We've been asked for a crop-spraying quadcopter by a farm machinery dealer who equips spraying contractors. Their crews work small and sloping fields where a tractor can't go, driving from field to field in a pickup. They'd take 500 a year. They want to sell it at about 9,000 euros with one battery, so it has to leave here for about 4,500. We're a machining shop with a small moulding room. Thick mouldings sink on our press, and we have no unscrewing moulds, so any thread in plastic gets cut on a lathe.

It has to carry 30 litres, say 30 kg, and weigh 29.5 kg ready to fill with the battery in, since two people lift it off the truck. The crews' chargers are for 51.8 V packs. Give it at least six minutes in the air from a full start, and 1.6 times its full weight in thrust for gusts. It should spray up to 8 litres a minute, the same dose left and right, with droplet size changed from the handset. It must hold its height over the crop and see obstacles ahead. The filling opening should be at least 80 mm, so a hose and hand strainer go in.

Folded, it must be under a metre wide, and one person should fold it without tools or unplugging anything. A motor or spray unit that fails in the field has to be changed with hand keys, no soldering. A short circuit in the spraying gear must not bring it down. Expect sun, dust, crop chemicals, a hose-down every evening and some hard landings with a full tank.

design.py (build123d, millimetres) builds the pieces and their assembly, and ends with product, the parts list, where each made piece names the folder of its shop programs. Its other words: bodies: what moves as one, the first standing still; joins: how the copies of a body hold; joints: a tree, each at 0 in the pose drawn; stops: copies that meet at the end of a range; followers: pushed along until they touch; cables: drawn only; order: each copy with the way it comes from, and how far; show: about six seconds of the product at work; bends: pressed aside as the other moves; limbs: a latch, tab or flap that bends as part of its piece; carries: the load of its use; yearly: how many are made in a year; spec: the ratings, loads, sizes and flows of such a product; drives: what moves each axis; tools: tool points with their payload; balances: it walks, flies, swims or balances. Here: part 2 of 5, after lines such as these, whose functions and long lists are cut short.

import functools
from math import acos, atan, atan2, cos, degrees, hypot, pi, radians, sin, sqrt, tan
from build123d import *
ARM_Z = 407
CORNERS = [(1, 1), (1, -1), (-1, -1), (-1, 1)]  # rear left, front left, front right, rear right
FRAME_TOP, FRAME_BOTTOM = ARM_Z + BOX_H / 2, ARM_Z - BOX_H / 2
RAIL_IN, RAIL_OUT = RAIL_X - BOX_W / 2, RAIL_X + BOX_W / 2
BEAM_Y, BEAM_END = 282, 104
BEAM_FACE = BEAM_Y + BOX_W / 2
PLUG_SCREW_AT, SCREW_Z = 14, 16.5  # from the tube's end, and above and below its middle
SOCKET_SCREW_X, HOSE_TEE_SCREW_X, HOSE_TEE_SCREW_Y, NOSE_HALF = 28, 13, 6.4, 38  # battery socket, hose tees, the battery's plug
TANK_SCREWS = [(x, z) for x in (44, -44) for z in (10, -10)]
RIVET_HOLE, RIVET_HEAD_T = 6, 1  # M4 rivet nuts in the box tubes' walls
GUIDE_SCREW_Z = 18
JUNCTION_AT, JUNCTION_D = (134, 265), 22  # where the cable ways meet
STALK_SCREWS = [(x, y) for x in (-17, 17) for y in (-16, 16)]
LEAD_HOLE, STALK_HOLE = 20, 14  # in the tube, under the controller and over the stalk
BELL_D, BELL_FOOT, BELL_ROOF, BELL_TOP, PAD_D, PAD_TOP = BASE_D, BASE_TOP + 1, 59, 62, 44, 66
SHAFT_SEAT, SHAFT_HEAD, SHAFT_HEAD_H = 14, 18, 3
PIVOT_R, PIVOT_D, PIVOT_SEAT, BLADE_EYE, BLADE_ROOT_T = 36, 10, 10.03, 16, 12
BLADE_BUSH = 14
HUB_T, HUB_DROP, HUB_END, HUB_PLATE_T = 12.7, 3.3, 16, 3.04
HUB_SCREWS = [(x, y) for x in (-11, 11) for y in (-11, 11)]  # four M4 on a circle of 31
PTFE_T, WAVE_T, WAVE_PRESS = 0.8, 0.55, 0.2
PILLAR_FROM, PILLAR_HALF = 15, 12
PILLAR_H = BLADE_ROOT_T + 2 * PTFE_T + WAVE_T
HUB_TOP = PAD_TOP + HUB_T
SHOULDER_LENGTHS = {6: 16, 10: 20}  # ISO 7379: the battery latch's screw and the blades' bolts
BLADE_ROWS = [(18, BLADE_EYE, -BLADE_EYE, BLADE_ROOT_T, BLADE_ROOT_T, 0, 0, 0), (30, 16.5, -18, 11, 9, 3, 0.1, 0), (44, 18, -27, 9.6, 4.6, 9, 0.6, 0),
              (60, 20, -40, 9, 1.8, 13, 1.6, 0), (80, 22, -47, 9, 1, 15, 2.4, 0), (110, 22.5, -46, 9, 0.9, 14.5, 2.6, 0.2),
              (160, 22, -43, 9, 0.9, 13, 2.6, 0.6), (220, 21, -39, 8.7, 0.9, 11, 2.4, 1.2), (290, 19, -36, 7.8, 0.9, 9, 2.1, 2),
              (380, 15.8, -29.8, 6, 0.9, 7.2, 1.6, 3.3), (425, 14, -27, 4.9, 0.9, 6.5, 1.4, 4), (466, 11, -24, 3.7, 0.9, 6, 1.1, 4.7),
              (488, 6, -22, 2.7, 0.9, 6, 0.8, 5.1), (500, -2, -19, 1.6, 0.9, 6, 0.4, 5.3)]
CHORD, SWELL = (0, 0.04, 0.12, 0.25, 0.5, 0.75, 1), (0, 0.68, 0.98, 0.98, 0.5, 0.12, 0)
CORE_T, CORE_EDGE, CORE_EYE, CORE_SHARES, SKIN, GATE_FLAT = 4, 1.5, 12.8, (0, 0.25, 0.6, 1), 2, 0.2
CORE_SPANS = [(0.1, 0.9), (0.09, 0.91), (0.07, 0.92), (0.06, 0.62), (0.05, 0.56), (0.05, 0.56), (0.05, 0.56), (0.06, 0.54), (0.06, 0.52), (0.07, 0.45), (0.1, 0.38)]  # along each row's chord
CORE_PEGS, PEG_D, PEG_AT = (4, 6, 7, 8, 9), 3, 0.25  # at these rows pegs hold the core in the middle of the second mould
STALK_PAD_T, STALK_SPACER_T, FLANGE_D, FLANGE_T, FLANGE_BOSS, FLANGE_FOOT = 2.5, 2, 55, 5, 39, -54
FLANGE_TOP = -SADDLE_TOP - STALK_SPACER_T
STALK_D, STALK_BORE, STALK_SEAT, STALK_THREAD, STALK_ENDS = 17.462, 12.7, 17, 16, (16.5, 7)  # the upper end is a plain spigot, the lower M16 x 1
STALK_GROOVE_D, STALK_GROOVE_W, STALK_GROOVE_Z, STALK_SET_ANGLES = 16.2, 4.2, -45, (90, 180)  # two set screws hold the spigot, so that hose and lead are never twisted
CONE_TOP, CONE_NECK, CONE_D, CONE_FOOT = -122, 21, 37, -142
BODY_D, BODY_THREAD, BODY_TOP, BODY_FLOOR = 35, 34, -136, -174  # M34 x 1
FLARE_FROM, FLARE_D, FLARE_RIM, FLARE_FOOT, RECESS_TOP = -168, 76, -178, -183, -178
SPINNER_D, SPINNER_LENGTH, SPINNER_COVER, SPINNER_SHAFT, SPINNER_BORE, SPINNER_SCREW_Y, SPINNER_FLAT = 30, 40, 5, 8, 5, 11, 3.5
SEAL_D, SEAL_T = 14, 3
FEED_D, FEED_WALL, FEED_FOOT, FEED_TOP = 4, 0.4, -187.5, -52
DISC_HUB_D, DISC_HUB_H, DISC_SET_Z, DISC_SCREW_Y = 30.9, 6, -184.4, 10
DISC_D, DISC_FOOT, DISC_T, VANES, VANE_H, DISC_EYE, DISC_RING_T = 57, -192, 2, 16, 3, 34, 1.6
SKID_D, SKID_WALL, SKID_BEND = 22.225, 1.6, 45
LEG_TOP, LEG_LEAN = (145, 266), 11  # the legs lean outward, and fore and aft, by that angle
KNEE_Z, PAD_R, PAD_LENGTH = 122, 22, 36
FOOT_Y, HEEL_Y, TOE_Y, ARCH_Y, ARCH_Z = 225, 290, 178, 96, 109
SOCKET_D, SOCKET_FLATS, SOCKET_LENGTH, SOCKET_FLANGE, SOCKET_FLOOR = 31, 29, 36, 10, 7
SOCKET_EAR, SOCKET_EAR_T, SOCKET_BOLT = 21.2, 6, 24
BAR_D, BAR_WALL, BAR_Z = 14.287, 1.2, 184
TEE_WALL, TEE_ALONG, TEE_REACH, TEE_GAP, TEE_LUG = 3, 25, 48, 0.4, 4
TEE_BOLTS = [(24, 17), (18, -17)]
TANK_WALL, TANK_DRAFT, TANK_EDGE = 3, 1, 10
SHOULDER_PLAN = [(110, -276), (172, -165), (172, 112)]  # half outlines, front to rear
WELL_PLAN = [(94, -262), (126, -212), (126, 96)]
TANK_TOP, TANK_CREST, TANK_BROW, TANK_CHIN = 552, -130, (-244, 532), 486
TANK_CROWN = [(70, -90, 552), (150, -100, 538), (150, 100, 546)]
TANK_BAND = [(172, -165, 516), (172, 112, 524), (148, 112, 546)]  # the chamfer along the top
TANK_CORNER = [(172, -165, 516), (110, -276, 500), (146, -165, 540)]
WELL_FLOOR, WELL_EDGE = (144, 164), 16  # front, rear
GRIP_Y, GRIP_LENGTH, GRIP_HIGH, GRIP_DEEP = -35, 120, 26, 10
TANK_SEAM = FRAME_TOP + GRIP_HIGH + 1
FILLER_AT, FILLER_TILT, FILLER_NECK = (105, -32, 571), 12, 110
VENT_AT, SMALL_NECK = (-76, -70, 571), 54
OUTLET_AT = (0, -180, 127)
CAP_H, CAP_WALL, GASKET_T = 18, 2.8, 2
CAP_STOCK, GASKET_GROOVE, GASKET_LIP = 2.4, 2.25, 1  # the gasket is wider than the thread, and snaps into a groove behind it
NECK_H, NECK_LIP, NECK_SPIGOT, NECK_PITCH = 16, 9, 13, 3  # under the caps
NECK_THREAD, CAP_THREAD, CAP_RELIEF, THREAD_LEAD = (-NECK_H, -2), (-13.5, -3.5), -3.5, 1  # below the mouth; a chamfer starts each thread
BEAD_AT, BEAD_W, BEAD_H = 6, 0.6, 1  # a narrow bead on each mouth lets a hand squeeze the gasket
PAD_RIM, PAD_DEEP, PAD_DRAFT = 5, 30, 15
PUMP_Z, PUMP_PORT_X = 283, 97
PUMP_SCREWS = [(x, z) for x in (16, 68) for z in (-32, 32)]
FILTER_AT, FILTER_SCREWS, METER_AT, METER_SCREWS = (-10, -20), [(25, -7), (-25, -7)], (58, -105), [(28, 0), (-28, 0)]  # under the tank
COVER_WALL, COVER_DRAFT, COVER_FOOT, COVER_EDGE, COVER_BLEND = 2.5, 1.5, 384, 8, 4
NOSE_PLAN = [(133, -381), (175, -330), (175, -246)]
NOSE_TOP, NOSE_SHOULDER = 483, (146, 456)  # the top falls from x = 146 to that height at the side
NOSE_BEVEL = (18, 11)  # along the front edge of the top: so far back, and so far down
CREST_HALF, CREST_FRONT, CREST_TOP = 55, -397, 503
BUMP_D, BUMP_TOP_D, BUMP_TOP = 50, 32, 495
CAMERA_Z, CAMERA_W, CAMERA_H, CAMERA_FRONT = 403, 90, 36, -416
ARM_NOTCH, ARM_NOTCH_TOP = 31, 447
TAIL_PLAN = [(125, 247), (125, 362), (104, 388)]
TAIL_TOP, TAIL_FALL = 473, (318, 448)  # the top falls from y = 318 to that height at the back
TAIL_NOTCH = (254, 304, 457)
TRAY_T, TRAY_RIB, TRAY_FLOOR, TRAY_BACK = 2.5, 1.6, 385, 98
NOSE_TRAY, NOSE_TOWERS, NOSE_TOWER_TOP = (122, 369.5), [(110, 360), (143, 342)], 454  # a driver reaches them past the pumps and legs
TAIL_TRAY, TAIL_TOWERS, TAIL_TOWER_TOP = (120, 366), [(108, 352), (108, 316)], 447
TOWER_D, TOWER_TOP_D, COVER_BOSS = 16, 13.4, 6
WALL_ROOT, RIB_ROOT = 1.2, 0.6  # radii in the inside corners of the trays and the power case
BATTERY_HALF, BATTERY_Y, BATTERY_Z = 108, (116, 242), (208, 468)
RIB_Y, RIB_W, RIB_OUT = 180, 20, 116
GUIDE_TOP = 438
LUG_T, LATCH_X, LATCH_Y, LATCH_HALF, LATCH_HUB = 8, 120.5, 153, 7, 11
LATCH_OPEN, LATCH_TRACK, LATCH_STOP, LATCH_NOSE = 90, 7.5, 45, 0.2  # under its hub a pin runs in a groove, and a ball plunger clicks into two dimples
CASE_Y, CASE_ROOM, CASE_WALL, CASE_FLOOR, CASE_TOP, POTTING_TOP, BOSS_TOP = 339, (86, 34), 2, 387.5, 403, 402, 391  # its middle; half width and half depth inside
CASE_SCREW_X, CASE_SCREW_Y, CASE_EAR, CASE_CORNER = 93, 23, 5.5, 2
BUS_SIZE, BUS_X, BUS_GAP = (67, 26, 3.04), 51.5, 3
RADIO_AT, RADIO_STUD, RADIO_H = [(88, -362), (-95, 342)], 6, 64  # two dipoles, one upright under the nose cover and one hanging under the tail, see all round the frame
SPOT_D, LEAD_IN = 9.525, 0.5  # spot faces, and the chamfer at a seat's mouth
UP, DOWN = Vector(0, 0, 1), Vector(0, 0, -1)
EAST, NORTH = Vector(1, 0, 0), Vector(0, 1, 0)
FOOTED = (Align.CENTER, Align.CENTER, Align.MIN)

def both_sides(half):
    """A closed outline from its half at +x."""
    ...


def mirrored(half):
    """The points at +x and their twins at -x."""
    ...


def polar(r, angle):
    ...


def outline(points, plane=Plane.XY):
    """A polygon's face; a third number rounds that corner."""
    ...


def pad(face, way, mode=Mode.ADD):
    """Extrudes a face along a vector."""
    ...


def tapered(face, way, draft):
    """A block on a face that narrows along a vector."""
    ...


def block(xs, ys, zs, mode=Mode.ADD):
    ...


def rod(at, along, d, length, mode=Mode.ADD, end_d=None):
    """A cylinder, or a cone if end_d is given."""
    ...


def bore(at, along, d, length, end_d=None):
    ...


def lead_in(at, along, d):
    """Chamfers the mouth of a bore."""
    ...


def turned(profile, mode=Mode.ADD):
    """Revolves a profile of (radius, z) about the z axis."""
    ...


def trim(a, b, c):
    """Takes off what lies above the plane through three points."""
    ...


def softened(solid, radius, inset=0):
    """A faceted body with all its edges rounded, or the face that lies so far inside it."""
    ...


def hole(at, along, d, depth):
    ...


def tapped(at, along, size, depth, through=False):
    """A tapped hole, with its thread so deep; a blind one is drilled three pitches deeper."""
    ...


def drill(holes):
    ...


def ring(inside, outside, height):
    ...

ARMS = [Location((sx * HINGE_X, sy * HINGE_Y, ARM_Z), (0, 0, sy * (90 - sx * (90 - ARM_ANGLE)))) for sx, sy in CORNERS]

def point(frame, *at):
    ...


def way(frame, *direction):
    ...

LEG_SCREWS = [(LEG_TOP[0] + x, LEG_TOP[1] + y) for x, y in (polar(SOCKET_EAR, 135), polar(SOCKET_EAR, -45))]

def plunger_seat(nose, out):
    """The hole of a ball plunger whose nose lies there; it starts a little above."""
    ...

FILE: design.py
# ================================================================ propeller
PLATE_TOP = HUB_TOP + PILLAR_H + HUB_PLATE_T
SHOULDER_FOOT = PLATE_TOP - SHOULDER_LENGTHS[PIVOT_D]
PILLAR_TO = PIVOT_R - BLADE_EYE - 0.3
HUB_FOOT, HUB_RECESS, HUB_PILOT_TOP, KEY_HOLE = PAD_TOP - HUB_DROP, PAD_D + 1, PAD_TOP + SHAFT_HEAD_H + 0.3, 4
HUB_HOLES = [*(hole((x, y, HUB_TOP), DOWN, 4.5, HUB_T + HUB_DROP + 1) for x, y in HUB_SCREWS),
             *(tapped((x, 0, HUB_TOP), DOWN, 8, HUB_T + HUB_DROP + 1, True) for x in (PIVOT_R, -PIVOT_R))]


def make_propeller_hub():
    with BuildPart() as part:
        with BuildSketch(Plane.XY.offset(HUB_FOOT)):
            SlotCenterToCenter(2 * PIVOT_R, 2 * HUB_END)
        extrude(amount=HUB_TOP - HUB_FOOT)
        bore((0, 0, HUB_FOOT), UP, HUB_RECESS, HUB_DROP)
        bore((0, 0, HUB_FOOT), UP, SHAFT_HEAD, HUB_PILOT_TOP - HUB_FOOT)
        with BuildSketch(Plane.XY.offset(HUB_TOP)):  # two pillars carry the plate and stop the blades
            with GridLocations(PILLAR_FROM + PILLAR_TO, 0, 2, 1):
                RectangleRounded(PILLAR_TO - PILLAR_FROM, 2 * PILLAR_HALF, 1)
        extrude(amount=PILLAR_H)
        drill(HUB_HOLES)
        for x in (PIVOT_R, -PIVOT_R):
            bore((x, 0, SHOULDER_FOOT), UP, PIVOT_SEAT, HUB_TOP - SHOULDER_FOOT)
    return part.part


def make_hub_plate():
    """A key reaches the hub's screws through it, so that the propeller comes off whole."""
    with BuildPart() as part:
        with BuildSketch():
            SlotCenterToCenter(2 * PIVOT_R, 2 * HUB_END)
            with Locations(*HUB_SCREWS):
                Circle(KEY_HOLE / 2, mode=Mode.SUBTRACT)
            with GridLocations(2 * PIVOT_R, 0, 2, 1):
                Circle(PIVOT_SEAT / 2, mode=Mode.SUBTRACT)
        extrude(amount=HUB_PLATE_T)
    return part.part


def camber_line(row, u):
    """A point of the blade's middle surface; u runs from 0 at the leading edge to 1 at the trailing edge."""
    x, lead, trail, _, _, pitch, camber, rise = row
    y = lead + (trail - lead) * u
    return Vector(x, y, rise + (y - (lead + trail) * 0.3) * tan(radians(pitch)) + 4 * camber * u * (1 - u))


def section_face(row, places, depths, knots):
    """A face of these depths about the middle surface."""
    upper, lower = ([camber_line(row, u) + UP * s * depth / 2 for u, depth in zip(places, depths)] for s in (1, -1))
    return Face(Wire([Edge.make_spline(upper, parameters=knots), Edge.make_line(upper[-1], lower[-1]),
                      Edge.make_spline(lower, parameters=knots), Edge.make_line(lower[0], upper[0])]))


def aerofoil(row):
    thick, edge = row[3:5]
    return section_face(row, CHORD, [edge + (thick - edge) * k for k in SWELL], CHORD)


def core_section(row, span):
    """The core lies a skin's depth under the aerofoil."""
    thick, edge = row[3:5]
    places = [span[0] + (span[1] - span[0]) * share for share in CORE_SHARES]
    depths = []
    for u in places:
        k = sum(u >= knot for knot in CHORD)
        swell = SWELL[k - 1] + (SWELL[k] - SWELL[k - 1]) * (u - CHORD[k - 1]) / (CHORD[k] - CHORD[k - 1])
        depths.append(min(CORE_T, max(CORE_EDGE, edge + (thick - edge) * swell - 2 * SKIN)))
    return section_face(row, places, depths, CORE_SHARES)


def blade_body(sections, eye, thick, ruled=False):
    """A loft that ends in a round eye, with a flat where the gate is cut off."""
    with BuildPart() as part:
        loft(sections, ruled=ruled)
        with BuildSketch(Plane.XY.offset(-thick / 2)):
            Circle(eye)
            Rectangle(BLADE_ROWS[0][0], 2 * eye, align=(Align.MIN, Align.CENTER))
            Circle(BLADE_BUSH / 2, mode=Mode.SUBTRACT)
            split(bisect_by=Plane.YZ.offset(GATE_FLAT - eye))
        extrude(amount=thick)
    return part.part


@functools.cache
def solid_blade():
    return blade_body([aerofoil(row) for row in BLADE_ROWS], BLADE_EYE, BLADE_ROOT_T)


@functools.cache
def make_blade_core_ccw():
    whole, core = solid_blade(), blade_body([core_section(row, span) for row, span in zip(BLADE_ROWS, CORE_SPANS)], CORE_EYE, CORE_T, ruled=True)
    with BuildPart() as pegs:
        with Locations(*(camber_line(BLADE_ROWS[k], PEG_AT) for k in CORE_PEGS)):
            Cylinder(PEG_D / 2, BLADE_ROOT_T)
        block((-BLADE_EYE, 1 - CORE_EYE), (-PEG_D / 2, PEG_D / 2), (-CORE_T / 2, 0))  # the last one is its gate
        add(whole, mode=Mode.INTERSECT)
    with BuildPart() as part:
        add([core, pegs.part])
    return part.part


@functools.cache
def make_blade_ccw():
    whole, core = solid_blade(), make_blade_core_ccw()
    with BuildPart() as part:
        add(whole)
        add(core, mode=Mode.SUBTRACT)
    return part.part


def other_hand(piece):
    with BuildPart() as part:
        add(mirror(piece, Plane.XZ, mode=Mode.PRIVATE))
    return part.part


def make_blade_core_cw():
    return other_hand(make_blade_core_ccw())


def make_blade_cw():
    return other_hand(make_blade_ccw())


# ================================================================ atomizer
STALK_TOP, STALK_FOOT = FLANGE_FOOT + STALK_ENDS[0], CONE_TOP - STALK_ENDS[1]
FLANGE_OUTSIDE = [(FLANGE_BOSS / 2 - 1, FLANGE_FOOT), (FLANGE_BOSS / 2, FLANGE_FOOT + 1), (FLANGE_BOSS / 2, FLANGE_TOP - FLANGE_T),
                  (FLANGE_D / 2 - 0.5, FLANGE_TOP - FLANGE_T), (FLANGE_D / 2, FLANGE_TOP - FLANGE_T + 0.5), (FLANGE_D / 2, FLANGE_TOP)]
FLANGE_WAIST, FLANGE_ROOM = (36, FLANGE_FOOT + 4, 10), 28  # a groove that clears the screws' key: diameter, from, width
FLANGE_LIP = (14, STALK_TOP + 1.5)  # the stalk's stop: its hole, and its top
FLANGE_INSIDE = [(STALK_SEAT / 2 + LEAD_IN, FLANGE_FOOT), (STALK_SEAT / 2, FLANGE_FOOT + LEAD_IN), (STALK_SEAT / 2, STALK_TOP), (FLANGE_LIP[0] / 2, STALK_TOP)]
STALK_SET_WAYS = [Vector(*polar(1, angle), 0) for angle in STALK_SET_ANGLES]
FLANGE_HOLES = [*(hole((x, y, FLANGE_TOP), DOWN, 3.4, FLANGE_T + 1) for x, y in STALK_SCREWS),
                *(tapped(out * FLANGE_WAIST[0] / 2 + UP * STALK_GROOVE_Z, -out, 4, 11, True) for out in STALK_SET_WAYS)]


def make_stalk_flange():
    with BuildPart() as part:
        turned([*FLANGE_OUTSIDE, (FLANGE_ROOM / 2, FLANGE_TOP), (FLANGE_ROOM / 2, FLANGE_LIP[1]), (FLANGE_LIP[0] / 2, FLANGE_LIP[1]), *reversed(FLANGE_INSIDE)])
        d, z, width = FLANGE_WAIST
        turned([(d / 2, z), (FLANGE_D / 2, z), (FLANGE_D / 2, z + width), (d / 2, z + width)], Mode.SUBTRACT)
        drill(FLANGE_HOLES)
    return part.part


STALK_PAD_SIZE, STALK_PAD_HOLE = (46, 44, 4), 6


def make_stalk_pad():
    """Keeps spray out between arm and stalk; spacers in its holes limit its squeeze to a fifth."""
    with BuildPart() as part:
        with BuildSketch():
            RectangleRounded(*STALK_PAD_SIZE)
            Circle(STALK_HOLE / 2, mode=Mode.SUBTRACT)
            with Locations(*STALK_SCREWS):
                Circle(STALK_PAD_HOLE / 2, mode=Mode.SUBTRACT)
        extrude(amount=STALK_PAD_T)
    return part.part


RELIEF_D, RELIEF_W, STALK_SPIGOT = 14.6, 2, STALK_SEAT - 0.06
STALK_PROFILE = [(STALK_THREAD / 2 - 0.7, STALK_FOOT), (STALK_THREAD / 2, STALK_FOOT + 0.7), (STALK_THREAD / 2, CONE_TOP), (STALK_D / 2, CONE_TOP),
                 (STALK_D / 2, FLANGE_FOOT), (STALK_SPIGOT / 2, FLANGE_FOOT), (STALK_SPIGOT / 2, STALK_TOP - 0.7), (STALK_SPIGOT / 2 - 0.7, STALK_TOP)]


def thread_relief(d, z0, z1):
    turned([(d / 2, z0), (d / 2 + 1.5, z0), (d / 2 + 1.5, z1), (d / 2, z1)], Mode.SUBTRACT)


def make_stalk():
    with BuildPart() as part:
        turned([(STALK_BORE / 2, STALK_FOOT), *STALK_PROFILE, (STALK_BORE / 2, STALK_TOP)])
        thread_relief(RELIEF_D, CONE_TOP - RELIEF_W, CONE_TOP)
        thread_relief(STALK_GROOVE_D, STALK_GROOVE_Z - STALK_GROOVE_W / 2, STALK_GROOVE_Z + STALK_GROOVE_W / 2)
    return part.part


CONE_OUTSIDE = [(CONE_D / 2 - 0.4, CONE_FOOT), (CONE_D / 2, CONE_FOOT + 0.4), (CONE_D / 2, BODY_TOP + 4), (CONE_NECK / 2, CONE_TOP)]
CONE_THREAD_END = BODY_TOP + 1.5
CONE_INSIDE = [(BODY_THREAD / 2, CONE_FOOT), (BODY_THREAD / 2, CONE_THREAD_END), (BODY_THREAD / 2 - 0.55, CONE_THREAD_END), (BODY_THREAD / 2 - 0.55, CONE_THREAD_END + 2),
               (STALK_THREAD / 2 + 1, STALK_FOOT), (STALK_THREAD / 2, STALK_FOOT), (STALK_THREAD / 2, CONE_TOP)]


def make_atomizer_cap():
    with BuildPart() as part:
        turned([*CONE_OUTSIDE, *reversed(CONE_INSIDE)])
    return part.part


RECESS_D = 33
BODY_OUTSIDE = [(FLARE_D / 2 - 1, FLARE_FOOT), (FLARE_D / 2, FLARE_FOOT + 1), (FLARE_D / 2, FLARE_RIM), (BODY_D / 2 + 4, FLARE_FROM - 3), (BODY_D / 2, FLARE_FROM),
                (BODY_D / 2, CONE_FOOT), (BODY_THREAD / 2, CONE_FOOT), (BODY_THREAD / 2, BODY_TOP - 0.7), (BODY_THREAD / 2 - 0.7, BODY_TOP)]
BODY_UPPER_BORE = [(SPINNER_D / 2 + 0.35, BODY_TOP), (SPINNER_D / 2 + 0.05, BODY_TOP - 0.5), (SPINNER_D / 2 + 0.05, BODY_FLOOR), (SPINNER_SHAFT / 2 + 0.5, BODY_FLOOR)]
BODY_LOWER_BORE = [(FLARE_D / 2 - 6, FLARE_FOOT), (RECESS_D / 2, RECESS_TOP - 1), (RECESS_D / 2, RECESS_TOP), (SEAL_D / 2, RECESS_TOP), (SEAL_D / 2, RECESS_TOP + SEAL_T),
                   (SPINNER_SHAFT / 2 + 0.5, RECESS_TOP + SEAL_T)]
BODY_HOLES = [hole((0, y, RECESS_TOP), UP, 2.9, 6) for y in (SPINNER_SCREW_Y, -SPINNER_SCREW_Y)]
BODY_RELIEF = BODY_THREAD - 1.4


def make_atomizer_body():
    """Holds the disc's motor; its flare shrouds the disc."""
    with BuildPart() as part:
        turned([*BODY_OUTSIDE, *BODY_UPPER_BORE, *reversed(BODY_LOWER_BORE)])
        thread_relief(BODY_RELIEF, CONE_FOOT, CONE_FOOT + RELIEF_W)
        drill(BODY_HOLES)
    return part.part


def bent_tube(corners, radius, d, wall, plane):
    with BuildPart() as part:
        with BuildLine(plane) as path:
            FilletPolyline(*corners, radius=radius)
        with BuildSketch(Plane(path.line @ 0, z_dir=path.line % 0)):
            Circle(d / 2)
            Circle(d / 2 - wall, mode=Mode.SUBTRACT)
        sweep(path=path.line)
    return part.part


def make_feed_tube():
    """Stands still in the motor's end cover, and leads the liquid down the hollow shaft onto the middle of the disc."""
    with BuildPart() as part:
        rod((0, 0, FEED_FOOT), UP, FEED_D, FEED_TOP - FEED_FOOT)
        bore((0, 0, FEED_FOOT), UP, FEED_D - 2 * FEED_WALL, FEED_TOP - FEED_FOOT)
    return part.part


DISC_TOP = DISC_FOOT + DISC_T
VANE_T, VANE_FROM, DISC_POST = 1.4, 14, 5.6
RING_SEAT = DISC_TOP + VANE_H
DISC_HUB_TOP, DISC_HUB_BORE = RING_SEAT + DISC_HUB_H, SPINNER_SHAFT + 0.02
DISC_SCREWS, DISC_SET_WAYS = [(0, DISC_SCREW_Y), (0, -DISC_SCREW_Y)], (EAST, -EAST)
DISC_HUB_HOLES = [*(tapped((x, y, RING_SEAT), UP, 2.5, DISC_HUB_H + 1, True) for x, y in DISC_SCREWS),
                  *(tapped(out * DISC_HUB_D / 2 + UP * DISC_SET_Z, -out, 3, DISC_HUB_D / 2 - 3, True) for out in DISC_SET_WAYS)]


def make_disc_hub():
    """Two set screws hold it on the shaft's flats; the disc hangs under it."""
    with BuildPart() as part:
        rod((0, 0, RING_SEAT), UP, DISC_HUB_D, DISC_HUB_H)
        chamfer(part.edges().filter_by(GeomType.CIRCLE), 0.3)
        bore((0, 0, RING_SEAT), UP, DISC_HUB_BORE, DISC_HUB_H)
        lead_in((0, 0, DISC_HUB_TOP), DOWN, DISC_HUB_BORE)
        drill(DISC_HUB_HOLES)
    return part.part


def make_atomizer_disc():
    with BuildPart() as part:
        turned([(0, DISC_FOOT), (DISC_D / 2 - 1, DISC_FOOT), (DISC_D / 2, DISC_TOP - 0.6), (DISC_D / 2, DISC_TOP), (0, DISC_TOP)])
        for x, y in DISC_SCREWS:
            rod((x, y, DISC_TOP), UP, DISC_POST + 0.2, VANE_H, end_d=DISC_POST)
            bore((x, y, DISC_FOOT), UP, 2.7, DISC_T + VANE_H)
        with BuildSketch(Plane.XY.offset(DISC_TOP)):
            with PolarLocations((VANE_FROM + DISC_D / 2 - 1) / 2, VANES, 180 / VANES):
                Rectangle(DISC_D / 2 - 1 - VANE_FROM, VANE_T)
        extrude(amount=VANE_H)
        with BuildSketch(Plane.XY.offset(RING_SEAT)):  # a tooth on each vane centres the disc on its hub, and the ring on the disc
            with PolarLocations(DISC_EYE / 2 - 0.8, VANES, 180 / VANES):
                Rectangle(1.4, VANE_T)
        extrude(amount=DISC_RING_T - 0.4)
    return part.part


def make_disc_ring():
    """The upper plate of the radial channels."""
    return ring(DISC_EYE, DISC_D, DISC_RING_T)


# ================================================================ landing gear
LEAN = tan(radians(LEG_LEAN))
LEG_TILT = degrees(atan(sqrt(2) * LEAN))


def leg_point(z, sx=1, sy=1):
    return Vector(sx * (LEG_TOP[0] + (FRAME_BOTTOM - z) * LEAN), sy * (LEG_TOP[1] + (FRAME_BOTTOM - z) * LEAN), z)


def skid_flat(y, z):
    """A point of the skid in its own leaning plane."""
    return y, (z - PAD_R) / cos(radians(LEG_LEAN))


LEG_END_Z = FRAME_BOTTOM - SOCKET_FLOOR * cos(radians(LEG_TILT))
SKID_PATH = both_sides([skid_flat(leg_point(LEG_END_Z).Y, LEG_END_Z), skid_flat(leg_point(KNEE_Z).Y, KNEE_Z), skid_flat(HEEL_Y, PAD_R), skid_flat(TOE_Y, PAD_R), skid_flat(ARCH_Y, ARCH_Z)])
SKID = Plane((leg_point(PAD_R).X, 0, PAD_R), x_dir=NORTH, z_dir=(1, 0, LEAN)).location
SKIDS = [SKID, Rot(0, 0, 180) * SKID]
SOCKETS = [Location(leg_point(FRAME_BOTTOM, sx, sy), (0, 0, sy * (90 - 45 * sx))) * Rot(0, -LEG_TILT, 0) for sx, sy in CORNERS]
SKID_HOLES = [hole(point(place, SKID_D / 2, 0, -SOCKET_BOLT), way(place, -1, 0, 0), 4.2, SKID_D + 2) for place in (SKID.inverse() * socket for socket in SOCKETS[:2])]


def make_skid():
    with BuildPart() as part:
        add(bent_tube(SKID_PATH, SKID_BEND, SKID_D, SKID_WALL, Plane.XY))
        drill(SKID_HOLES)
    return part.part


SOCKET_UP = Vector(sin(radians(LEG_TILT)), 0, cos(radians(LEG_TILT)))  # square to the face that bears on the frame
SOCKET_BORE = 22.5
SOCKET_HOLES = [*(hole((0, y, 0), -SOCKET_UP, 5.5, SOCKET_FLANGE) for y in (SOCKET_EAR, -SOCKET_EAR)), hole((SOCKET_FLATS / 2, 0, -SOCKET_BOLT), -EAST, 4.2, SOCKET_FLATS + 2)]


def make_leg_socket():
    """z is the leg's axis."""
    with BuildPart() as part:
        with BuildSketch(Plane.XY.offset(-SOCKET_LENGTH)) as boss:
            Circle(SOCKET_D / 2)
            Rectangle(SOCKET_FLATS, SOCKET_D, mode=Mode.INTERSECT)
        extrude(amount=SOCKET_LENGTH - SOCKET_FLANGE)
        pad(outline(both_sides([(7, -SOCKET_EAR - 7, 5), (SOCKET_FLATS / 2, -10, 8), (SOCKET_FLATS / 2, 10, 8), (7, SOCKET_EAR + 7, 5)]), Plane.XY.offset(-SOCKET_FLANGE)), UP * 2 * SOCKET_FLANGE)
        split(bisect_by=Plane((0, 0, 0), z_dir=SOCKET_UP), keep=Keep.BOTTOM)
        bore((0, 0, -SOCKET_FLOOR), DOWN, SOCKET_BORE, SOCKET_LENGTH)
        lead_in((0, 0, -SOCKET_LENGTH), UP, SOCKET_BORE)
        for y in (SOCKET_EAR, -SOCKET_EAR):
            bore(NORTH * y - SOCKET_UP * SOCKET_EAR_T, -SOCKET_UP, SPOT_D, SOCKET_FLANGE)
        drill(SOCKET_HOLES)
    return part.part


def foot_pad_skin():
    with BuildPart() as part:
        turned([(0, -PAD_LENGTH / 2), (PAD_R, -PAD_LENGTH / 2, 8), (PAD_R, PAD_LENGTH / 2, 8), (0, PAD_LENGTH / 2)])
    return part.part


def make_foot_pad():
    with BuildPart() as part:
        add(foot_pad_skin())
        bore((0, 0, -PAD_LENGTH / 2), UP, SKID_D - 0.3, PAD_LENGTH)
    return part.part


BAR_END = leg_point(BAR_Z).X - 12.8  # its ends stand against the legs
LEG_UP = (leg_point(1) - leg_point(0)).normalized()
TEE_ANGLE = degrees(acos(-LEG_UP.X))


def make_cross_bar():
    with BuildPart() as part:
        add(ring(BAR_D - 2 * BAR_WALL, BAR_D, 2 * BAR_END))
    return part.part


def tee_skin():
    """The whole tee, solid: x is the bar, and the leg lies in the x-y plane."""
    leg = Vector(*polar(1, TEE_ANGLE), 0)
    with BuildPart() as part:
        rod(leg * -TEE_ALONG, leg, SKID_D + 2 * TEE_WALL, 2 * TEE_ALONG)
        rod((0, 0, 0), EAST, BAR_D + 2 * TEE_WALL, TEE_REACH)
        (x0, y0), (x1, y1) = TEE_BOLTS
        web = outline([(6, y0 + 8), (x0 + 5, y0 + 6, 4), (x0 + 10, 0), (x1 + 5, y1 - 6, 4), (0, y1 - 8)], Plane.XY.offset(-TEE_GAP - TEE_LUG))
        pad(web, UP * 2 * (TEE_GAP + TEE_LUG))
    return part.part


@functools.cache
def make_tee_shell_a():
    leg = Vector(*polar(1, TEE_ANGLE), 0)
    with BuildPart() as part:
        add(tee_skin())
        split(bisect_by=Plane.XY.offset(TEE_GAP), keep=Keep.TOP)
        bore(leg * -2 * TEE_ALONG, leg, SKID_D, 4 * TEE_ALONG)
        bore((0, 0, 0), EAST, BAR_D, 2 * TEE_REACH)
        for x, y in TEE_BOLTS:
            bore((x, y, 0), UP, 4.4, TEE_LUG + 1)
    return part.part


def make_tee_shell_b():
    with BuildPart() as part:
        add(mirror(make_tee_shell_a(), Plane.XY, mode=Mode.PRIVATE))
    return part.part


# ================================================================ tank
FILLER, VENT, OUTLET = Location(FILLER_AT, (0, FILLER_TILT, 0)), Location(VENT_AT), Location(OUTLET_AT, (180, 0, 0))
NECKS = [(VENT, SMALL_NECK), (OUTLET, SMALL_NECK), (FILLER, FILLER_NECK)]
MOUTHS = [(place * Pos(0, 0, -NECK_H), d - NECK_SPIGOT) for place, d in NECKS]
WELL_TOP, WELL_DRAFT = FRAME_TOP + 2 * WELL_EDGE, 0.6


def well_wall(z, end):
    """A frame on the front (end -1) or rear wall of the tank's lower part; its z points out of the wall."""
    y = WELL_PLAN[0 if end < 0 else -1][1] - end * (WELL_TOP - z) * tan(radians(WELL_DRAFT))
    return Plane((0, y, z), x_dir=EAST * -end, z_dir=(0, end, -tan(radians(WELL_DRAFT)))).location


def well_floor(x, y):
    """A frame on the tank's floor; its z points down out of it, and its y forward."""
    slope = (WELL_FLOOR[1] - WELL_FLOOR[0]) / (WELL_PLAN[-1][1] - WELL_PLAN[0][1])
    return Plane((x, y, WELL_FLOOR[0] + slope * (y - WELL_PLAN[0][1])), x_dir=EAST, z_dir=(0, slope, -1)).location


FILTER, METER = well_floor(*FILTER_AT), well_floor(*METER_AT)
FLOOR_NUTS = [*(FILTER * Pos(x, y, 0) for x, y in FILTER_SCREWS), *(METER * Pos(x, y, 0) for x, y in METER_SCREWS)]
PUMP_WALL, REAR_WALL = well_wall(PUMP_Z, -1), well_wall(ARM_Z, 1)
PUMPS = [PUMP_WALL, PUMP_WALL * Rot(0, 0, 180)]  # left, right; x points along the pump to its head
REAR_NUTS = [REAR_WALL * Pos(x, z, 0) for x, z in TANK_SCREWS]
TANK_NUTS = [*(pump * Pos(x, y, 0) for pump in PUMPS for x, y in PUMP_SCREWS), *REAR_NUTS, *FLOOR_NUTS]
INSERT_D, INSERT_HEAD, INSERT_LENGTH, INSERT_HOLE = 6.4, 9, 9.5, 12.5  # the nuts are heat-set into blind sockets, so that the wall is nowhere pierced


def insert_socket(grown=0):
    """A socket behind the tank's face, or the plastic that covers it."""
    with BuildPart() as part:
        turned([(0, 0), (INSERT_D / 2 + grown, 0), (INSERT_D / 2 + grown, -INSERT_HOLE - grown, 1 + grown), (0, -INSERT_HOLE - grown)])
    return part.part

def grip_block():
    """The room of a hand under the tank's shoulder."""
    x, foot = SHOULDER_PLAN[1][0] - GRIP_DEEP, FRAME_TOP - 15
    corners = [(x - 6, GRIP_Y - GRIP_LENGTH / 2), (x + 50, GRIP_Y - GRIP_LENGTH / 2), (x + 50, GRIP_Y + GRIP_LENGTH / 2), (x - 6, GRIP_Y + GRIP_LENGTH / 2)]
    return tapered(outline(corners, Plane.XY.offset(foot)), UP * (FRAME_TOP + GRIP_HIGH - foot), 12)


@functools.cache
def tank_skin(inset=0):
    front, rear = WELL_PLAN[0][1], WELL_PLAN[-1][1]
    with BuildPart() as head:
        widest = outline(both_sides(SHOULDER_PLAN), Plane.XY.offset(TANK_SEAM))
        add([tapered(widest, UP * (TANK_TOP - TANK_SEAM), TANK_DRAFT), tapered(widest, DOWN * (TANK_SEAM - FRAME_TOP), TANK_DRAFT)])
        trim((0, TANK_CREST, TANK_TOP), (1, TANK_CREST, TANK_TOP), (0, *TANK_BROW))
        trim((0, SHOULDER_PLAN[0][1], TANK_CHIN), (1, SHOULDER_PLAN[0][1], TANK_CHIN), (0, *TANK_BROW))
        for facet in (TANK_CROWN, TANK_BAND, TANK_CORNER):
            for s in (1, -1):
                trim(*((s * x, y, z) for x, y, z in facet))
    with BuildPart() as well:
        add(tapered(outline(both_sides(WELL_PLAN), Plane.XY.offset(WELL_TOP)), DOWN * FRAME_TOP, WELL_DRAFT))
        split(bisect_by=Plane((0, front, WELL_FLOOR[0]), z_dir=(0, WELL_FLOOR[0] - WELL_FLOOR[1], rear - front)), keep=Keep.TOP)
    with BuildPart() as skin:
        add(softened(head.part, TANK_EDGE, inset))
        add(softened(well.part, WELL_EDGE, inset))
        fillet(skin.edges(Select.NEW), 3.2 + inset)
        grip = softened(grip_block(), 6, -inset)
        add([grip, grip.mirror(Plane.YZ)], mode=Mode.SUBTRACT)
        fillet(skin.edges(Select.NEW), 4.5 - inset)
        for place, d in NECKS:
            add(place * neck_pad(d, inset))
            fillet(skin.edges(Select.NEW), 3 + inset)
    return skin.part


def neck_pad(d, inset):
    """A flat for a neck, with draft even where it leans."""
    with BuildPart() as part:
        top, foot = d / 2 + PAD_RIM, -NECK_H - PAD_DEEP
        turned([(0, -NECK_H - inset), (top - 0.8 * inset, -NECK_H - inset, 5 - inset), (top + PAD_DEEP * tan(radians(PAD_DRAFT)) - 1.03 * inset, foot), (0, foot)])
    return part.part


def neck_profile(d):
    """From the spigot that centres it in the tank, up the outside and over the bead to its mouth."""
    spigot, bead, lead = (d - NECK_SPIGOT) / 2, d / 2 - BEAD_AT, 0.7 * NECK_PITCH
    return [(spigot - 0.5, -NECK_H - TANK_WALL), (spigot, 0.5 - NECK_H - TANK_WALL), (spigot, -NECK_H), (d / 2, -NECK_H), (d / 2, -BEAD_H - THREAD_LEAD), (d / 2 - lead, -BEAD_H),
            (bead + BEAD_W / 2 + BEAD_H, -BEAD_H), (bead + BEAD_W / 2, 0), (bead - BEAD_W / 2, 0), (bead - BEAD_W / 2 - BEAD_H, -BEAD_H), (d / 2 - NECK_LIP, -BEAD_H)]


def neck(d):
    """A threaded ring, spin-welded into the tank."""
    # The necks are separate pieces, as a thread is cut here and not moulded
    with BuildPart() as part:
        turned([*neck_profile(d), (d / 2 - NECK_LIP, -NECK_H - TANK_WALL)])
    return part.part


def make_filler_neck():
    return neck(FILLER_NECK)


def make_small_neck():
    return neck(SMALL_NECK)


@functools.cache
def tank_shell():
    """The tank as it leaves the mould, with its mouths still closed."""
    outside, inside, boss, socket = tank_skin(), tank_skin(TANK_WALL), insert_socket(TANK_WALL), insert_socket()
    with BuildPart() as room:
        add(inside)
        add([nut * boss for nut in TANK_NUTS], mode=Mode.SUBTRACT)
        fillet(room.edges(Select.NEW), 2)
    with BuildPart() as part:
        add(outside)
        add([room.part, *(nut * socket for nut in TANK_NUTS)], mode=Mode.SUBTRACT)
    return part.part


def make_tank():
    shell = tank_shell()
    with BuildPart() as part:
        add(shell)
        for place, d in MOUTHS:
            bore(place.position, way(place, 0, 0, -1), d, TANK_WALL + 1)
    return part.part


GASKET_SQUEEZED = GASKET_T * 0.85


def cap_skin(neck_d, ribs, boss):
    """A screw cap, solid, with grip ribs; z = 0 is the neck's mouth."""
    top, r = GASKET_SQUEEZED + CAP_WALL, neck_d / 2 + CAP_WALL
    with BuildPart() as part:
        turned([(0, top - CAP_H), (r + 0.3, top - CAP_H), (r, top, 2.5), (0, top)])
        with PolarLocations(r - 0.9, ribs):
            with Locations((0, 0, top - CAP_H)):
                Cone(2.2, 1.6, CAP_H - 3, align=FOOTED)
        if boss:
            rod((0, 0, top), UP, boss, BOSS_H, end_d=boss - 2)
            rod((0, 0, top + BOSS_H), UP, PIP_D, PIP_H, end_d=PIP_D - 2)
    return part.part


def screw_cap(neck_d, ribs, boss, port, threaded=True):
    """Unthreaded, it is the moulding with stock in its bore."""
    with BuildPart() as part:
        add(cap_skin(neck_d, ribs, boss))
        bore((0, 0, GASKET_SQUEEZED), DOWN, neck_d - 2 * CAP_STOCK, CAP_H, neck_d - 2 * CAP_STOCK + 0.4)
        if threaded:
            bore((0, 0, GASKET_SQUEEZED), DOWN, neck_d, CAP_H)
            bore((0, 0, GASKET_SQUEEZED), DOWN, neck_d + 2 * GASKET_LIP, GASKET_GROOVE)
        if boss:
            bore((0, 0, GASKET_SQUEEZED), UP, boss - 5, BOSS_H, boss - 7)
            bore((0, 0, GASKET_SQUEEZED + BOSS_H), UP, PIP_D - 5, PIP_H, PIP_D - 7)
        if port:
            bore((0, 0, 0), UP, port, CAP_H)
    return part.part


BOSS_H, PIP_D, PIP_H = 2, 12, 3  # on the filler cap
BREATHER, OUTLET_NECK, OUTLET_PITCH = 6, 20, 1.5
FILLER_CAP, VENT_CAP, OUTLET_CAP = (FILLER_NECK, 24, 36, 0), (SMALL_NECK, 16, 0, BREATHER), (SMALL_NECK, 16, 0, OUTLET_NECK + 0.4)  # neck, ribs, boss, hole


def cap_gasket(neck_d):
    return ring(neck_d - 2 * NECK_LIP, neck_d + 2 * GASKET_LIP, GASKET_T)


def make_filler_cap():
    return screw_cap(*FILLER_CAP)


def make_vent_cap():
    return screw_cap(*VENT_CAP)


def make_outlet_cap():
    return screw_cap(*OUTLET_CAP)


# ================================================================ covers and trays
ANTENNAS = [(s * LEG_SCREWS[0][0], -LEG_SCREWS[0][1]) for s in (1, -1)]
SINK = COVER_FOOT - 20  # the skins are drawn this deep, so that the rim is cut square


def nose_skin(inset=0):
    side = NOSE_PLAN[1][0]
    with BuildPart() as wings:
        add(tapered(outline(both_sides(NOSE_PLAN), Plane.XY.offset(SINK)), UP * (NOSE_TOP - SINK), COVER_DRAFT))
        front, (back, down) = NOSE_PLAN[0][1], NOSE_BEVEL
        trim((0, front + back, NOSE_TOP), (1, front + back, NOSE_TOP), (0, front, NOSE_TOP - down))
        for s in (1, -1):
            trim((s * NOSE_SHOULDER[0], 0, NOSE_TOP), (s * NOSE_SHOULDER[0], 1, NOSE_TOP), (s * side, 0, NOSE_SHOULDER[1]))
            (x0, y0), (x1, y1) = NOSE_PLAN[:2]
            trim((s * x0, y0, NOSE_TOP - 6), (s * x1, y1, NOSE_SHOULDER[1] - 2), (s * (x1 - 26), y1 + 4, NOSE_TOP))
        offset(amount=-COVER_EDGE, kind=Kind.INTERSECTION)
        offset(amount=COVER_EDGE - inset, kind=Kind.ARC)
    with BuildPart() as crest:
        add(tapered(outline(both_sides([(CREST_HALF + 6, CREST_FRONT), (CREST_HALF + 6, NOSE_PLAN[-1][1] - 24)]), Plane.XY.offset(SINK)), UP * (CREST_TOP - SINK), 2 * COVER_DRAFT))
        offset(amount=-COVER_EDGE, kind=Kind.INTERSECTION)
        offset(amount=COVER_EDGE - inset, kind=Kind.ARC)
    with BuildPart() as bump:
        turned([(0, BUMP_TOP - inset), (BUMP_TOP_D / 2 - 0.7 * inset, BUMP_TOP - inset, 6 - inset), (BUMP_D / 2 - 1.1 * inset, BUMP_TOP - 26), (0, BUMP_TOP - 26)])
    with BuildPart() as skin:
        add(wings.part)
        for swelling in (crest.part, [Pos(x, y, 0) * bump.part for x, y in ANTENNAS]):
            add(swelling)
            fillet(skin.edges(Select.NEW), COVER_BLEND + inset)
        split(bisect_by=Plane.XY.offset(COVER_FOOT - bool(inset)), keep=Keep.TOP)
    return skin.part


def notch(corners, plane, top):
    """An opening in a cover's wall, open downward."""
    return tapered(outline(corners, plane), UP * (top - plane.origin.Z), 3)


def nose_cuts():
    floor = Plane.XY.offset(COVER_FOOT - 1)
    cuts = [notch(both_sides([(x + 6, y - 10) for x, y in SHOULDER_PLAN[:2]]), floor, CREST_TOP + 4),  # round the tank
            notch(both_sides([(220, -BEAM_FACE - 6), (220, -200)]), floor, FRAME_TOP + 10)]
    for arm, s in ((ARMS[1], -1), (ARMS[2], 1)):
        cuts.append(notch([tuple(point(arm, x, s * y, 0))[:2] for x, y in ((-40, ARM_NOTCH + 3), (60, ARM_NOTCH + 3), (60, -90), (-40, -90))], floor, ARM_NOTCH_TOP))
    with BuildPart() as window:
        high = CAMERA_Z + CAMERA_H / 2 + 0.5
        arch = both_sides([(CAMERA_W / 2 + 2.2, COVER_FOOT - 1), (CAMERA_W / 2 + 0.5, high, CAMERA_H / 2)])
        pad(outline(arch, Plane.XZ.offset(-CREST_FRONT + 5)), NORTH * 14)
    return [*cuts, window.part]


def tail_skin(inset=0):
    with BuildPart() as skin:
        add(tapered(outline(both_sides(TAIL_PLAN), Plane.XY.offset(SINK)), UP * (TAIL_TOP - SINK), COVER_DRAFT / 2))
        trim((0, TAIL_FALL[0], TAIL_TOP), (1, TAIL_FALL[0], TAIL_TOP), (0, TAIL_PLAN[-1][1], TAIL_FALL[1]))
        offset(amount=-2 * COVER_EDGE, kind=Kind.INTERSECTION)
        offset(amount=2 * COVER_EDGE - inset, kind=Kind.ARC)
        split(bisect_by=Plane.XY.offset(COVER_FOOT - bool(inset)), keep=Keep.TOP)
    return skin.part


def tail_cuts():
    floor = Plane.XY.offset(COVER_FOOT - 1)
    y0, y1, top = TAIL_NOTCH
    return [notch(both_sides([(160, 200), (160, y1 + 3)]), floor, FRAME_TOP + 2), notch(both_sides([(160, y0), (160, y1 + 3)]), floor, top),
            notch(both_sides([(NOSE_HALF + 8, 200), (NOSE_HALF + 8, BEAM_FACE + 10)]), floor, TAIL_TOP + 5)]  # the last one is for the battery's plug


def cover(skin, cuts, towers, foot):
    """A shell with a screw boss over each tower of its tray."""
    outside, inside, half = skin(), skin(COVER_WALL), skin(COVER_WALL / 2)
    with BuildPart() as bosses:
        for x, y in towers:
            rod((x, y, foot), UP, COVER_BOSS, 40, end_d=COVER_BOSS + 0.8)
        add(half, mode=Mode.INTERSECT)
    with BuildPart() as part:
        add(outside)
        add(inside, mode=Mode.SUBTRACT)
        add(bosses.part)
        for x, y in towers:
            deep = 11 if y > TAIL_FALL[0] else 20  # the tail's top slopes down over its rear bosses
            bore((x, y, foot), UP, 2.45, deep, 2.45 - deep / 50)
        add(cuts, mode=Mode.SUBTRACT)
    return part.part


def make_nose_cover():
    return cover(nose_skin, nose_cuts(), [(x, -y) for x, y in mirrored(NOSE_TOWERS)], NOSE_TOWER_TOP)


def make_tail_cover():
    return cover(tail_skin, tail_cuts(), mirrored(TAIL_TOWERS), TAIL_TOWER_TOP)


TRAY_UNDER, TRAY_WALL_TOP, TRAY_BACK_T = TRAY_FLOOR - TRAY_T, FRAME_TOP - 1, 3.5
TRAY_SLEEVE = 9  # steel sleeves in the cheeks take the clamping force of the frame's screws
TRAY_HOLES = [hole((x, BEAM_FACE, ARM_Z + z), NORTH, TRAY_SLEEVE, TRAY_BACK_T + 3) for x in (BEAM_END - PLUG_SCREW_AT, PLUG_SCREW_AT - BEAM_END) for z in (SCREW_Z, -SCREW_Z)]
WEB_T, CROSS_WEB_Y, CROSS_WEB_H, BACK_WEB_H, NOSE_WEB_X, FRONT_WEB_H, TOWER_WEB_H = 2.4, 344, 26, 12, 39, 12, 34  # webs keep the nose tray's deck from ringing at the rotors' speeds
NOSE_TRAY_HOLES = [*TRAY_HOLES, *(hole((s * (BEAM_END - PLUG_SCREW_AT), CROSS_WEB_Y + WEB_T, ARM_Z - SCREW_Z), -NORTH, 7, 3 * WEB_T) for s in (1, -1))]  # a driver reaches the lower screws
CAMERA_SCREWS, BRACKET_SCREWS = mirrored([(20, 366)]), mirrored([(49, 366)])
CASE_SCREWS = mirrored([(CASE_SCREW_X, CASE_Y + y) for y in (CASE_SCREW_Y, -CASE_SCREW_Y)])
CABLE_PORT = (68, 356, 14)
GUSSET_X, CHEEK_X, HEAD_RELIEF = TRAY_BACK + 2, (TRAY_BACK - 22, TRAY_BACK + 6.5), 8  # the radius at a cheek's root is left out under the lower screw's head
RIBS_X, RIBS_Y, RIB_H, TRAY_SPARE = (-80, -26, 26, 80), (BEAM_FACE + 10, 335), 3, 5  # deck and ribs are drawn oversize, and cut to the outline once their corners are round


def web(start, end):
    """A drafted wall on a tray's deck, from one (x, y, height) to another."""
    a, b = (Vector(x, y, TRAY_FLOOR) for x, y, _ in (start, end))
    across = UP.cross(b - a).normalized() * WEB_T / 2
    with BuildPart() as part:
        add(tapered(outline([tuple(p)[:2] for p in (a + across, a - across, b - across, b + across)], Plane.XY.offset(TRAY_FLOOR)), UP * max(start[2], end[2]), 0.6))
        if start[2] != end[2]:
            trim(a + UP * start[2], a + across + UP * start[2], b + UP * end[2])
    return part.part


def back_wall(xs, high):
    """A stretch of the wall that lies against the beam."""
    (x0, x1), y0, y1 = xs, BEAM_FACE - TRAY_SPARE / 2, BEAM_FACE + TRAY_BACK_T
    return tapered(outline([(x0, y0), (x1, y0), (x1, y1), (x0, y1)], Plane.XY.offset(TRAY_FLOOR)), UP * high, 0.5)


def tray_tower(top):
    """A tower on the z axis, and the room inside it."""
    with BuildPart() as tower:
        rod((0, 0, TRAY_FLOOR), UP, TOWER_D, top - TRAY_FLOOR, end_d=TOWER_TOP_D)
    with BuildPart() as room:
        turned([(0, TRAY_UNDER), (TOWER_D / 2 - 2, TRAY_UNDER), (TOWER_TOP_D / 2 - 2, top - TRAY_T, WALL_ROOT), (0, top - TRAY_T)])
        rod((0, 0, TRAY_UNDER), UP, 3.3, top - TRAY_UNDER)
    return tower.part, room.part


def wall_roots(part, z):
    """The inside corners that lie on the face at that height, and the upright ones between its walls."""
    body, normals = part.solid(), {}
    for face in body.faces():
        for edge in face.edges().filter_by(lambda edge: abs((edge @ 0.5).Z - z) < 0.01 or abs((edge % 0.5).Z) > 0.9):
            normals.setdefault(edge, []).append(face.normal_at(edge @ 0.5))
    return [edge for edge, (a, *b) in normals.items() if b and a.get_angle(b[0]) > 15 and body.is_inside(edge @ 0.5 + (a - b[0]) * 0.05)]


def tray(plan, towers, tower_top, holes, gusset, webs=(), sill=0):
    """A ribbed deck with two cheeks, screwed to a cross beam's face; hollow towers carry the cover."""
    half, y0, y1 = max(x for x, _ in plan) + TRAY_SPARE, BEAM_FACE - TRAY_SPARE, plan[-1][1] + TRAY_SPARE
    cheeks = [back_wall([s * x for x in CHEEK_X], TRAY_WALL_TOP - TRAY_FLOOR) for s in (1, -1)]
    (tower, room), places = tray_tower(tower_top), [Location((x, y, 0), (0, 0, 180 * (x < 0))) for x, y in mirrored(towers)]
    with BuildPart() as shape:
        pad(outline(both_sides(plan), Plane.XY.offset(TRAY_UNDER)), UP * TRAY_T)
        add(tapered(outline(both_sides(plan), Plane.XY.offset(TRAY_FLOOR)), UP * (tower_top + 1 - TRAY_FLOOR), 0.5))
        add(tapered(outline(both_sides(plan), Plane.XY.offset(TRAY_UNDER)), DOWN * (RIB_H + 1), 1))
    with BuildPart() as part:
        block((-half - TRAY_SPARE, half + TRAY_SPARE), (y0 - TRAY_SPARE, y1 + TRAY_SPARE), (TRAY_UNDER, TRAY_FLOOR))
        for x in RIBS_X:
            add(tapered(outline([(x + s * TRAY_RIB / 2, y) for s, y in ((-1, y0), (1, y0), (1, y1), (-1, y1))], Plane.XY.offset(TRAY_UNDER)), DOWN * RIB_H, 1))
        for y in RIBS_Y:
            add(tapered(outline(both_sides([(plan[1][0] - 2, y + s * TRAY_RIB / 2) for s in (-1, 1)]), Plane.XY.offset(TRAY_UNDER)), DOWN * RIB_H, 1))
        fillet(wall_roots(part, TRAY_UNDER), RIB_ROOT)
        add([*cheeks, *(place * tower for place in places)])
        if sill:
            add(back_wall((-GUSSET_X, GUSSET_X), sill))
        for s in (1, -1):
            line = [(s * x, y, high) for x, y, high in ((GUSSET_X, BEAM_FACE + 1, TRAY_WALL_TOP - TRAY_FLOOR - 2), *gusset)]
            add([web(start, end) for start, end in zip(line, line[1:])])
        for start, end in webs:
            add(web(start, end))
        fillet(wall_roots(part, TRAY_FLOOR), WALL_ROOT)
        for x in (BEAM_END - PLUG_SCREW_AT, PLUG_SCREW_AT - BEAM_END):
            block((x - HEAD_RELIEF / 2, x + HEAD_RELIEF / 2), (BEAM_FACE + 1, BEAM_FACE + HEAD_RELIEF), (TRAY_FLOOR, TRAY_FLOOR + 2 * WALL_ROOT), Mode.SUBTRACT)
        add(cheeks)
        add(shape.part, mode=Mode.INTERSECT)
        add([place * room for place in places], mode=Mode.SUBTRACT)
        for x, y, d in holes:
            bore((x, y, TRAY_UNDER), UP, d, TRAY_T)
    return part.part


def tray_plan(size, ear=()):
    half, end = size
    return [(half - 14, BEAM_FACE), (half, BEAM_FACE + 14), *ear, (half, end - 6), (half - 16, end + 8)]


def nose_deck():
    (x, y), back = NOSE_TOWERS[1], BEAM_FACE + 1.6
    webs = [((-x, CROSS_WEB_Y, CROSS_WEB_H), (x, CROSS_WEB_Y, CROSS_WEB_H))]
    for side in (NOSE_WEB_X, -NOSE_WEB_X):
        webs += [((side, back, BACK_WEB_H - 1), (side, CROSS_WEB_Y, CROSS_WEB_H - 1)), ((side, CROSS_WEB_Y, CROSS_WEB_H - 1), (side, NOSE_TRAY[1] + 5, FRONT_WEB_H))]
    return tray(tray_plan(NOSE_TRAY, [(x + 4, y - 12), (x + 11, y - 5), (x + 11, y + 6)]), NOSE_TOWERS, NOSE_TOWER_TOP,
                [*((x, y, 3.4) for x, y in CAMERA_SCREWS + BRACKET_SCREWS), CABLE_PORT, (-RADIO_AT[0][0], -RADIO_AT[0][1], RADIO_STUD + 0.4)], [(*NOSE_TOWERS[0], TOWER_WEB_H)], webs, BACK_WEB_H)


def tail_deck():
    return tray(tray_plan(TAIL_TRAY), TAIL_TOWERS, TAIL_TOWER_TOP, [*((x, y, 4.5) for x, y in CASE_SCREWS), (*RADIO_AT[1], RADIO_STUD + 0.4)],
                [(*TAIL_TOWERS[1], CROSS_WEB_H), (*TAIL_TOWERS[0], 3)])


def make_nose_tray():
    deck = nose_deck()
    with BuildPart() as part:
        add(deck)
        drill(NOSE_TRAY_HOLES)
    return part.part


def make_tail_tray():
    deck = tail_deck()
    with BuildPart() as part:
        add(deck)
        drill(TRAY_HOLES)
    return part.part


PLUG_D, PLUG_HIGH, PLUG_DEEP = 27, 14, 8


def plug_skin():
    with BuildPart() as part:
        turned([(0, -PLUG_DEEP), (JUNCTION_D / 2 - 0.3, -PLUG_DEEP), (JUNCTION_D / 2 + 0.1, -PLUG_DEEP + 2), (JUNCTION_D / 2 + 0.1, 0), (PLUG_D / 2, 0), (PLUG_D / 2 - 1, PLUG_HIGH, 8), (0, PLUG_HIGH)])
    return part.part


def make_duct_plug():
    """Closes the cable way in a rear root fitting, which the tail cover leaves open."""
    with BuildPart() as part:
        add(plug_skin())
        turned([(0, -PLUG_DEEP), (JUNCTION_D / 2 - 2, -PLUG_DEEP), (JUNCTION_D / 2 - 2.4, PLUG_HIGH - 3, 4), (0, PLUG_HIGH - 3)], Mode.SUBTRACT)
    return part.part


# ================================================================ battery bay and electrics
GUIDE_X = BATTERY_HALF + 0.5
GUIDE_HALF, GUIDE_SEAT, GUIDE_HOOK, RIB_PLAY = 34, 123, 10, 0.3
GUIDE_FLARE, GUIDE_FLARE_DEEP = 4, 7  # the groove's mouth catches the rib
GUIDE_GROOVE = both_sides([(RIB_W / 2 + RIB_PLAY, FRAME_BOTTOM), (RIB_W / 2 + RIB_PLAY, GUIDE_TOP - GUIDE_FLARE_DEEP), (RIB_W / 2 + RIB_PLAY + GUIDE_FLARE, GUIDE_TOP)])
LATCH_AT, STOP_D, STOP_LENGTH, STOP_OUT = Vector(LATCH_X, LATCH_Y - RIB_Y, GUIDE_TOP), 3, 8, 3
DIMPLES, DIMPLE_D = (180, 180 + LATCH_OPEN), 4
GUIDE_HOLES = [*(hole((GUIDE_SEAT, 0, ARM_Z + z), EAST, 4.5, 8) for z in (GUIDE_SCREW_Z, -GUIDE_SCREW_Z)),
               tapped(LATCH_AT, DOWN, 5, 12), hole(LATCH_AT + (*polar(LATCH_TRACK, LATCH_STOP), 0), DOWN, STOP_D - 0.1, STOP_LENGTH - STOP_OUT),
               plunger_seat(LATCH_AT + (*polar(LATCH_TRACK, DIMPLES[0]), -LATCH_NOSE), UP)]


def make_battery_guide():
    """Hooks over a rail; the battery's rib slides in its groove and the rib's head rests on it. y = 0 is the rib's middle."""
    with BuildPart() as part:
        block((GUIDE_X, RAIL_IN), (-GUIDE_HALF, GUIDE_HALF), (FRAME_BOTTOM, GUIDE_TOP))
        block((RAIL_IN, RAIL_IN + GUIDE_HOOK), (-GUIDE_HALF, GUIDE_HALF), (FRAME_TOP, GUIDE_TOP))
        pad(outline(GUIDE_GROOVE, Plane.YZ.offset(GUIDE_X)), EAST * (RIB_OUT + 0.5 - GUIDE_X), Mode.SUBTRACT)
        for z in (GUIDE_SCREW_Z, -GUIDE_SCREW_Z):
            bore((GUIDE_SEAT, 0, ARM_Z + z), -EAST, SPOT_D, 10)
            bore((RAIL_IN, 0, ARM_Z + z), -EAST, SPOT_D, RIVET_HEAD_T)
        drill(GUIDE_HOLES)
    return part.part


LATCH_REACH, LATCH_STEP, LATCH_BORE, LATCH_H, LATCH_UNDER = 34, 13, 6.1, SHOULDER_LENGTHS[6] - WAVE_T, LUG_T + 0.6
STOP_GROOVE, STOP_GROOVE_DEEP = 3.175, STOP_OUT + 0.5


def make_battery_latch():
    """A turn button that swings over the head of the battery's rib."""
    with BuildPart() as part:
        with BuildSketch() as plan:
            SlotCenterPoint((0, (LATCH_REACH - LATCH_HALF) / 2), (0, 0), 2 * LATCH_HALF)
            Circle(LATCH_HUB)
            fillet(plan.vertices().filter_by(lambda v: 0 < v.Y < LATCH_HUB), 5)
            Circle(LATCH_BORE / 2, mode=Mode.SUBTRACT)
        extrude(amount=LATCH_H)
        block((-LATCH_HUB, LATCH_HUB), (LATCH_STEP, LATCH_REACH), (0, LATCH_UNDER), Mode.SUBTRACT)
        with BuildSketch():
            with BuildLine() as track:
                CenterArc((0, 0), LATCH_TRACK, LATCH_STOP, LATCH_OPEN)
            SlotArc(track.edge(), STOP_GROOVE)
        extrude(amount=STOP_GROOVE_DEEP, mode=Mode.SUBTRACT)
        for angle in DIMPLES:
            bore((*polar(LATCH_TRACK, angle), 0), UP, DIMPLE_D, DIMPLE_D / 2, 0)
    return part.part


BRACKET_T, BRACKET_HALF, BRACKET_FOOT, BRACKET_HIGH, BRACKET_BEND = 1.9, 55, 28, 96, 2
BRACKET_GAP, BRACKET_SLOPE = (42, 42), (32, 56)  # half width and height of its opening; where its corners are cut off
BRACKET_Y = 346  # the upright's back
RADAR_SCREWS = [(x, 80) for x in (22, -22)]


def make_radar_bracket():
    """x across, y forward from the upright's back, z up from the tray."""
    t, r = BRACKET_T, BRACKET_BEND
    with BuildPart() as part:
        pad(outline([(BRACKET_FOOT, 0), (0, 0, r + t), (0, BRACKET_HIGH), (t, BRACKET_HIGH), (t, t, r), (BRACKET_FOOT, t)], Plane.YZ.offset(-BRACKET_HALF)), EAST * 2 * BRACKET_HALF)
        block((-BRACKET_GAP[0], BRACKET_GAP[0]), (-1, BRACKET_FOOT), (0, BRACKET_GAP[1]), Mode.SUBTRACT)  # it straddles the camera
        for s in (1, -1):
            pad(outline([(s * BRACKET_HALF, BRACKET_SLOPE[1]), (s * BRACKET_HALF, BRACKET_HIGH), (s * BRACKET_SLOPE[0], BRACKET_HIGH)], Plane.XZ.offset(1)), NORTH * 5, Mode.SUBTRACT)
        for x, y in BRACKET_SCREWS:
            bore((x, y - BRACKET_Y, 0), UP, 3.4, t)
        for x, z in RADAR_SCREWS:
            bore((x, 0, z), NORTH, 3.4, t)
    return part.part


BUS_OFFSET = (BUS_GAP + BUS_SIZE[1]) / 2
BUS_PIN_HOLE, BUS_FEED, BUS_PEGS, BUS_REST = 5, (24, 24), [(38, 23), (80, 23)], (61, 7)  # x, and the distance from the module's middle
BUS_TOP = BOSS_TOP + BUS_SIZE[2]
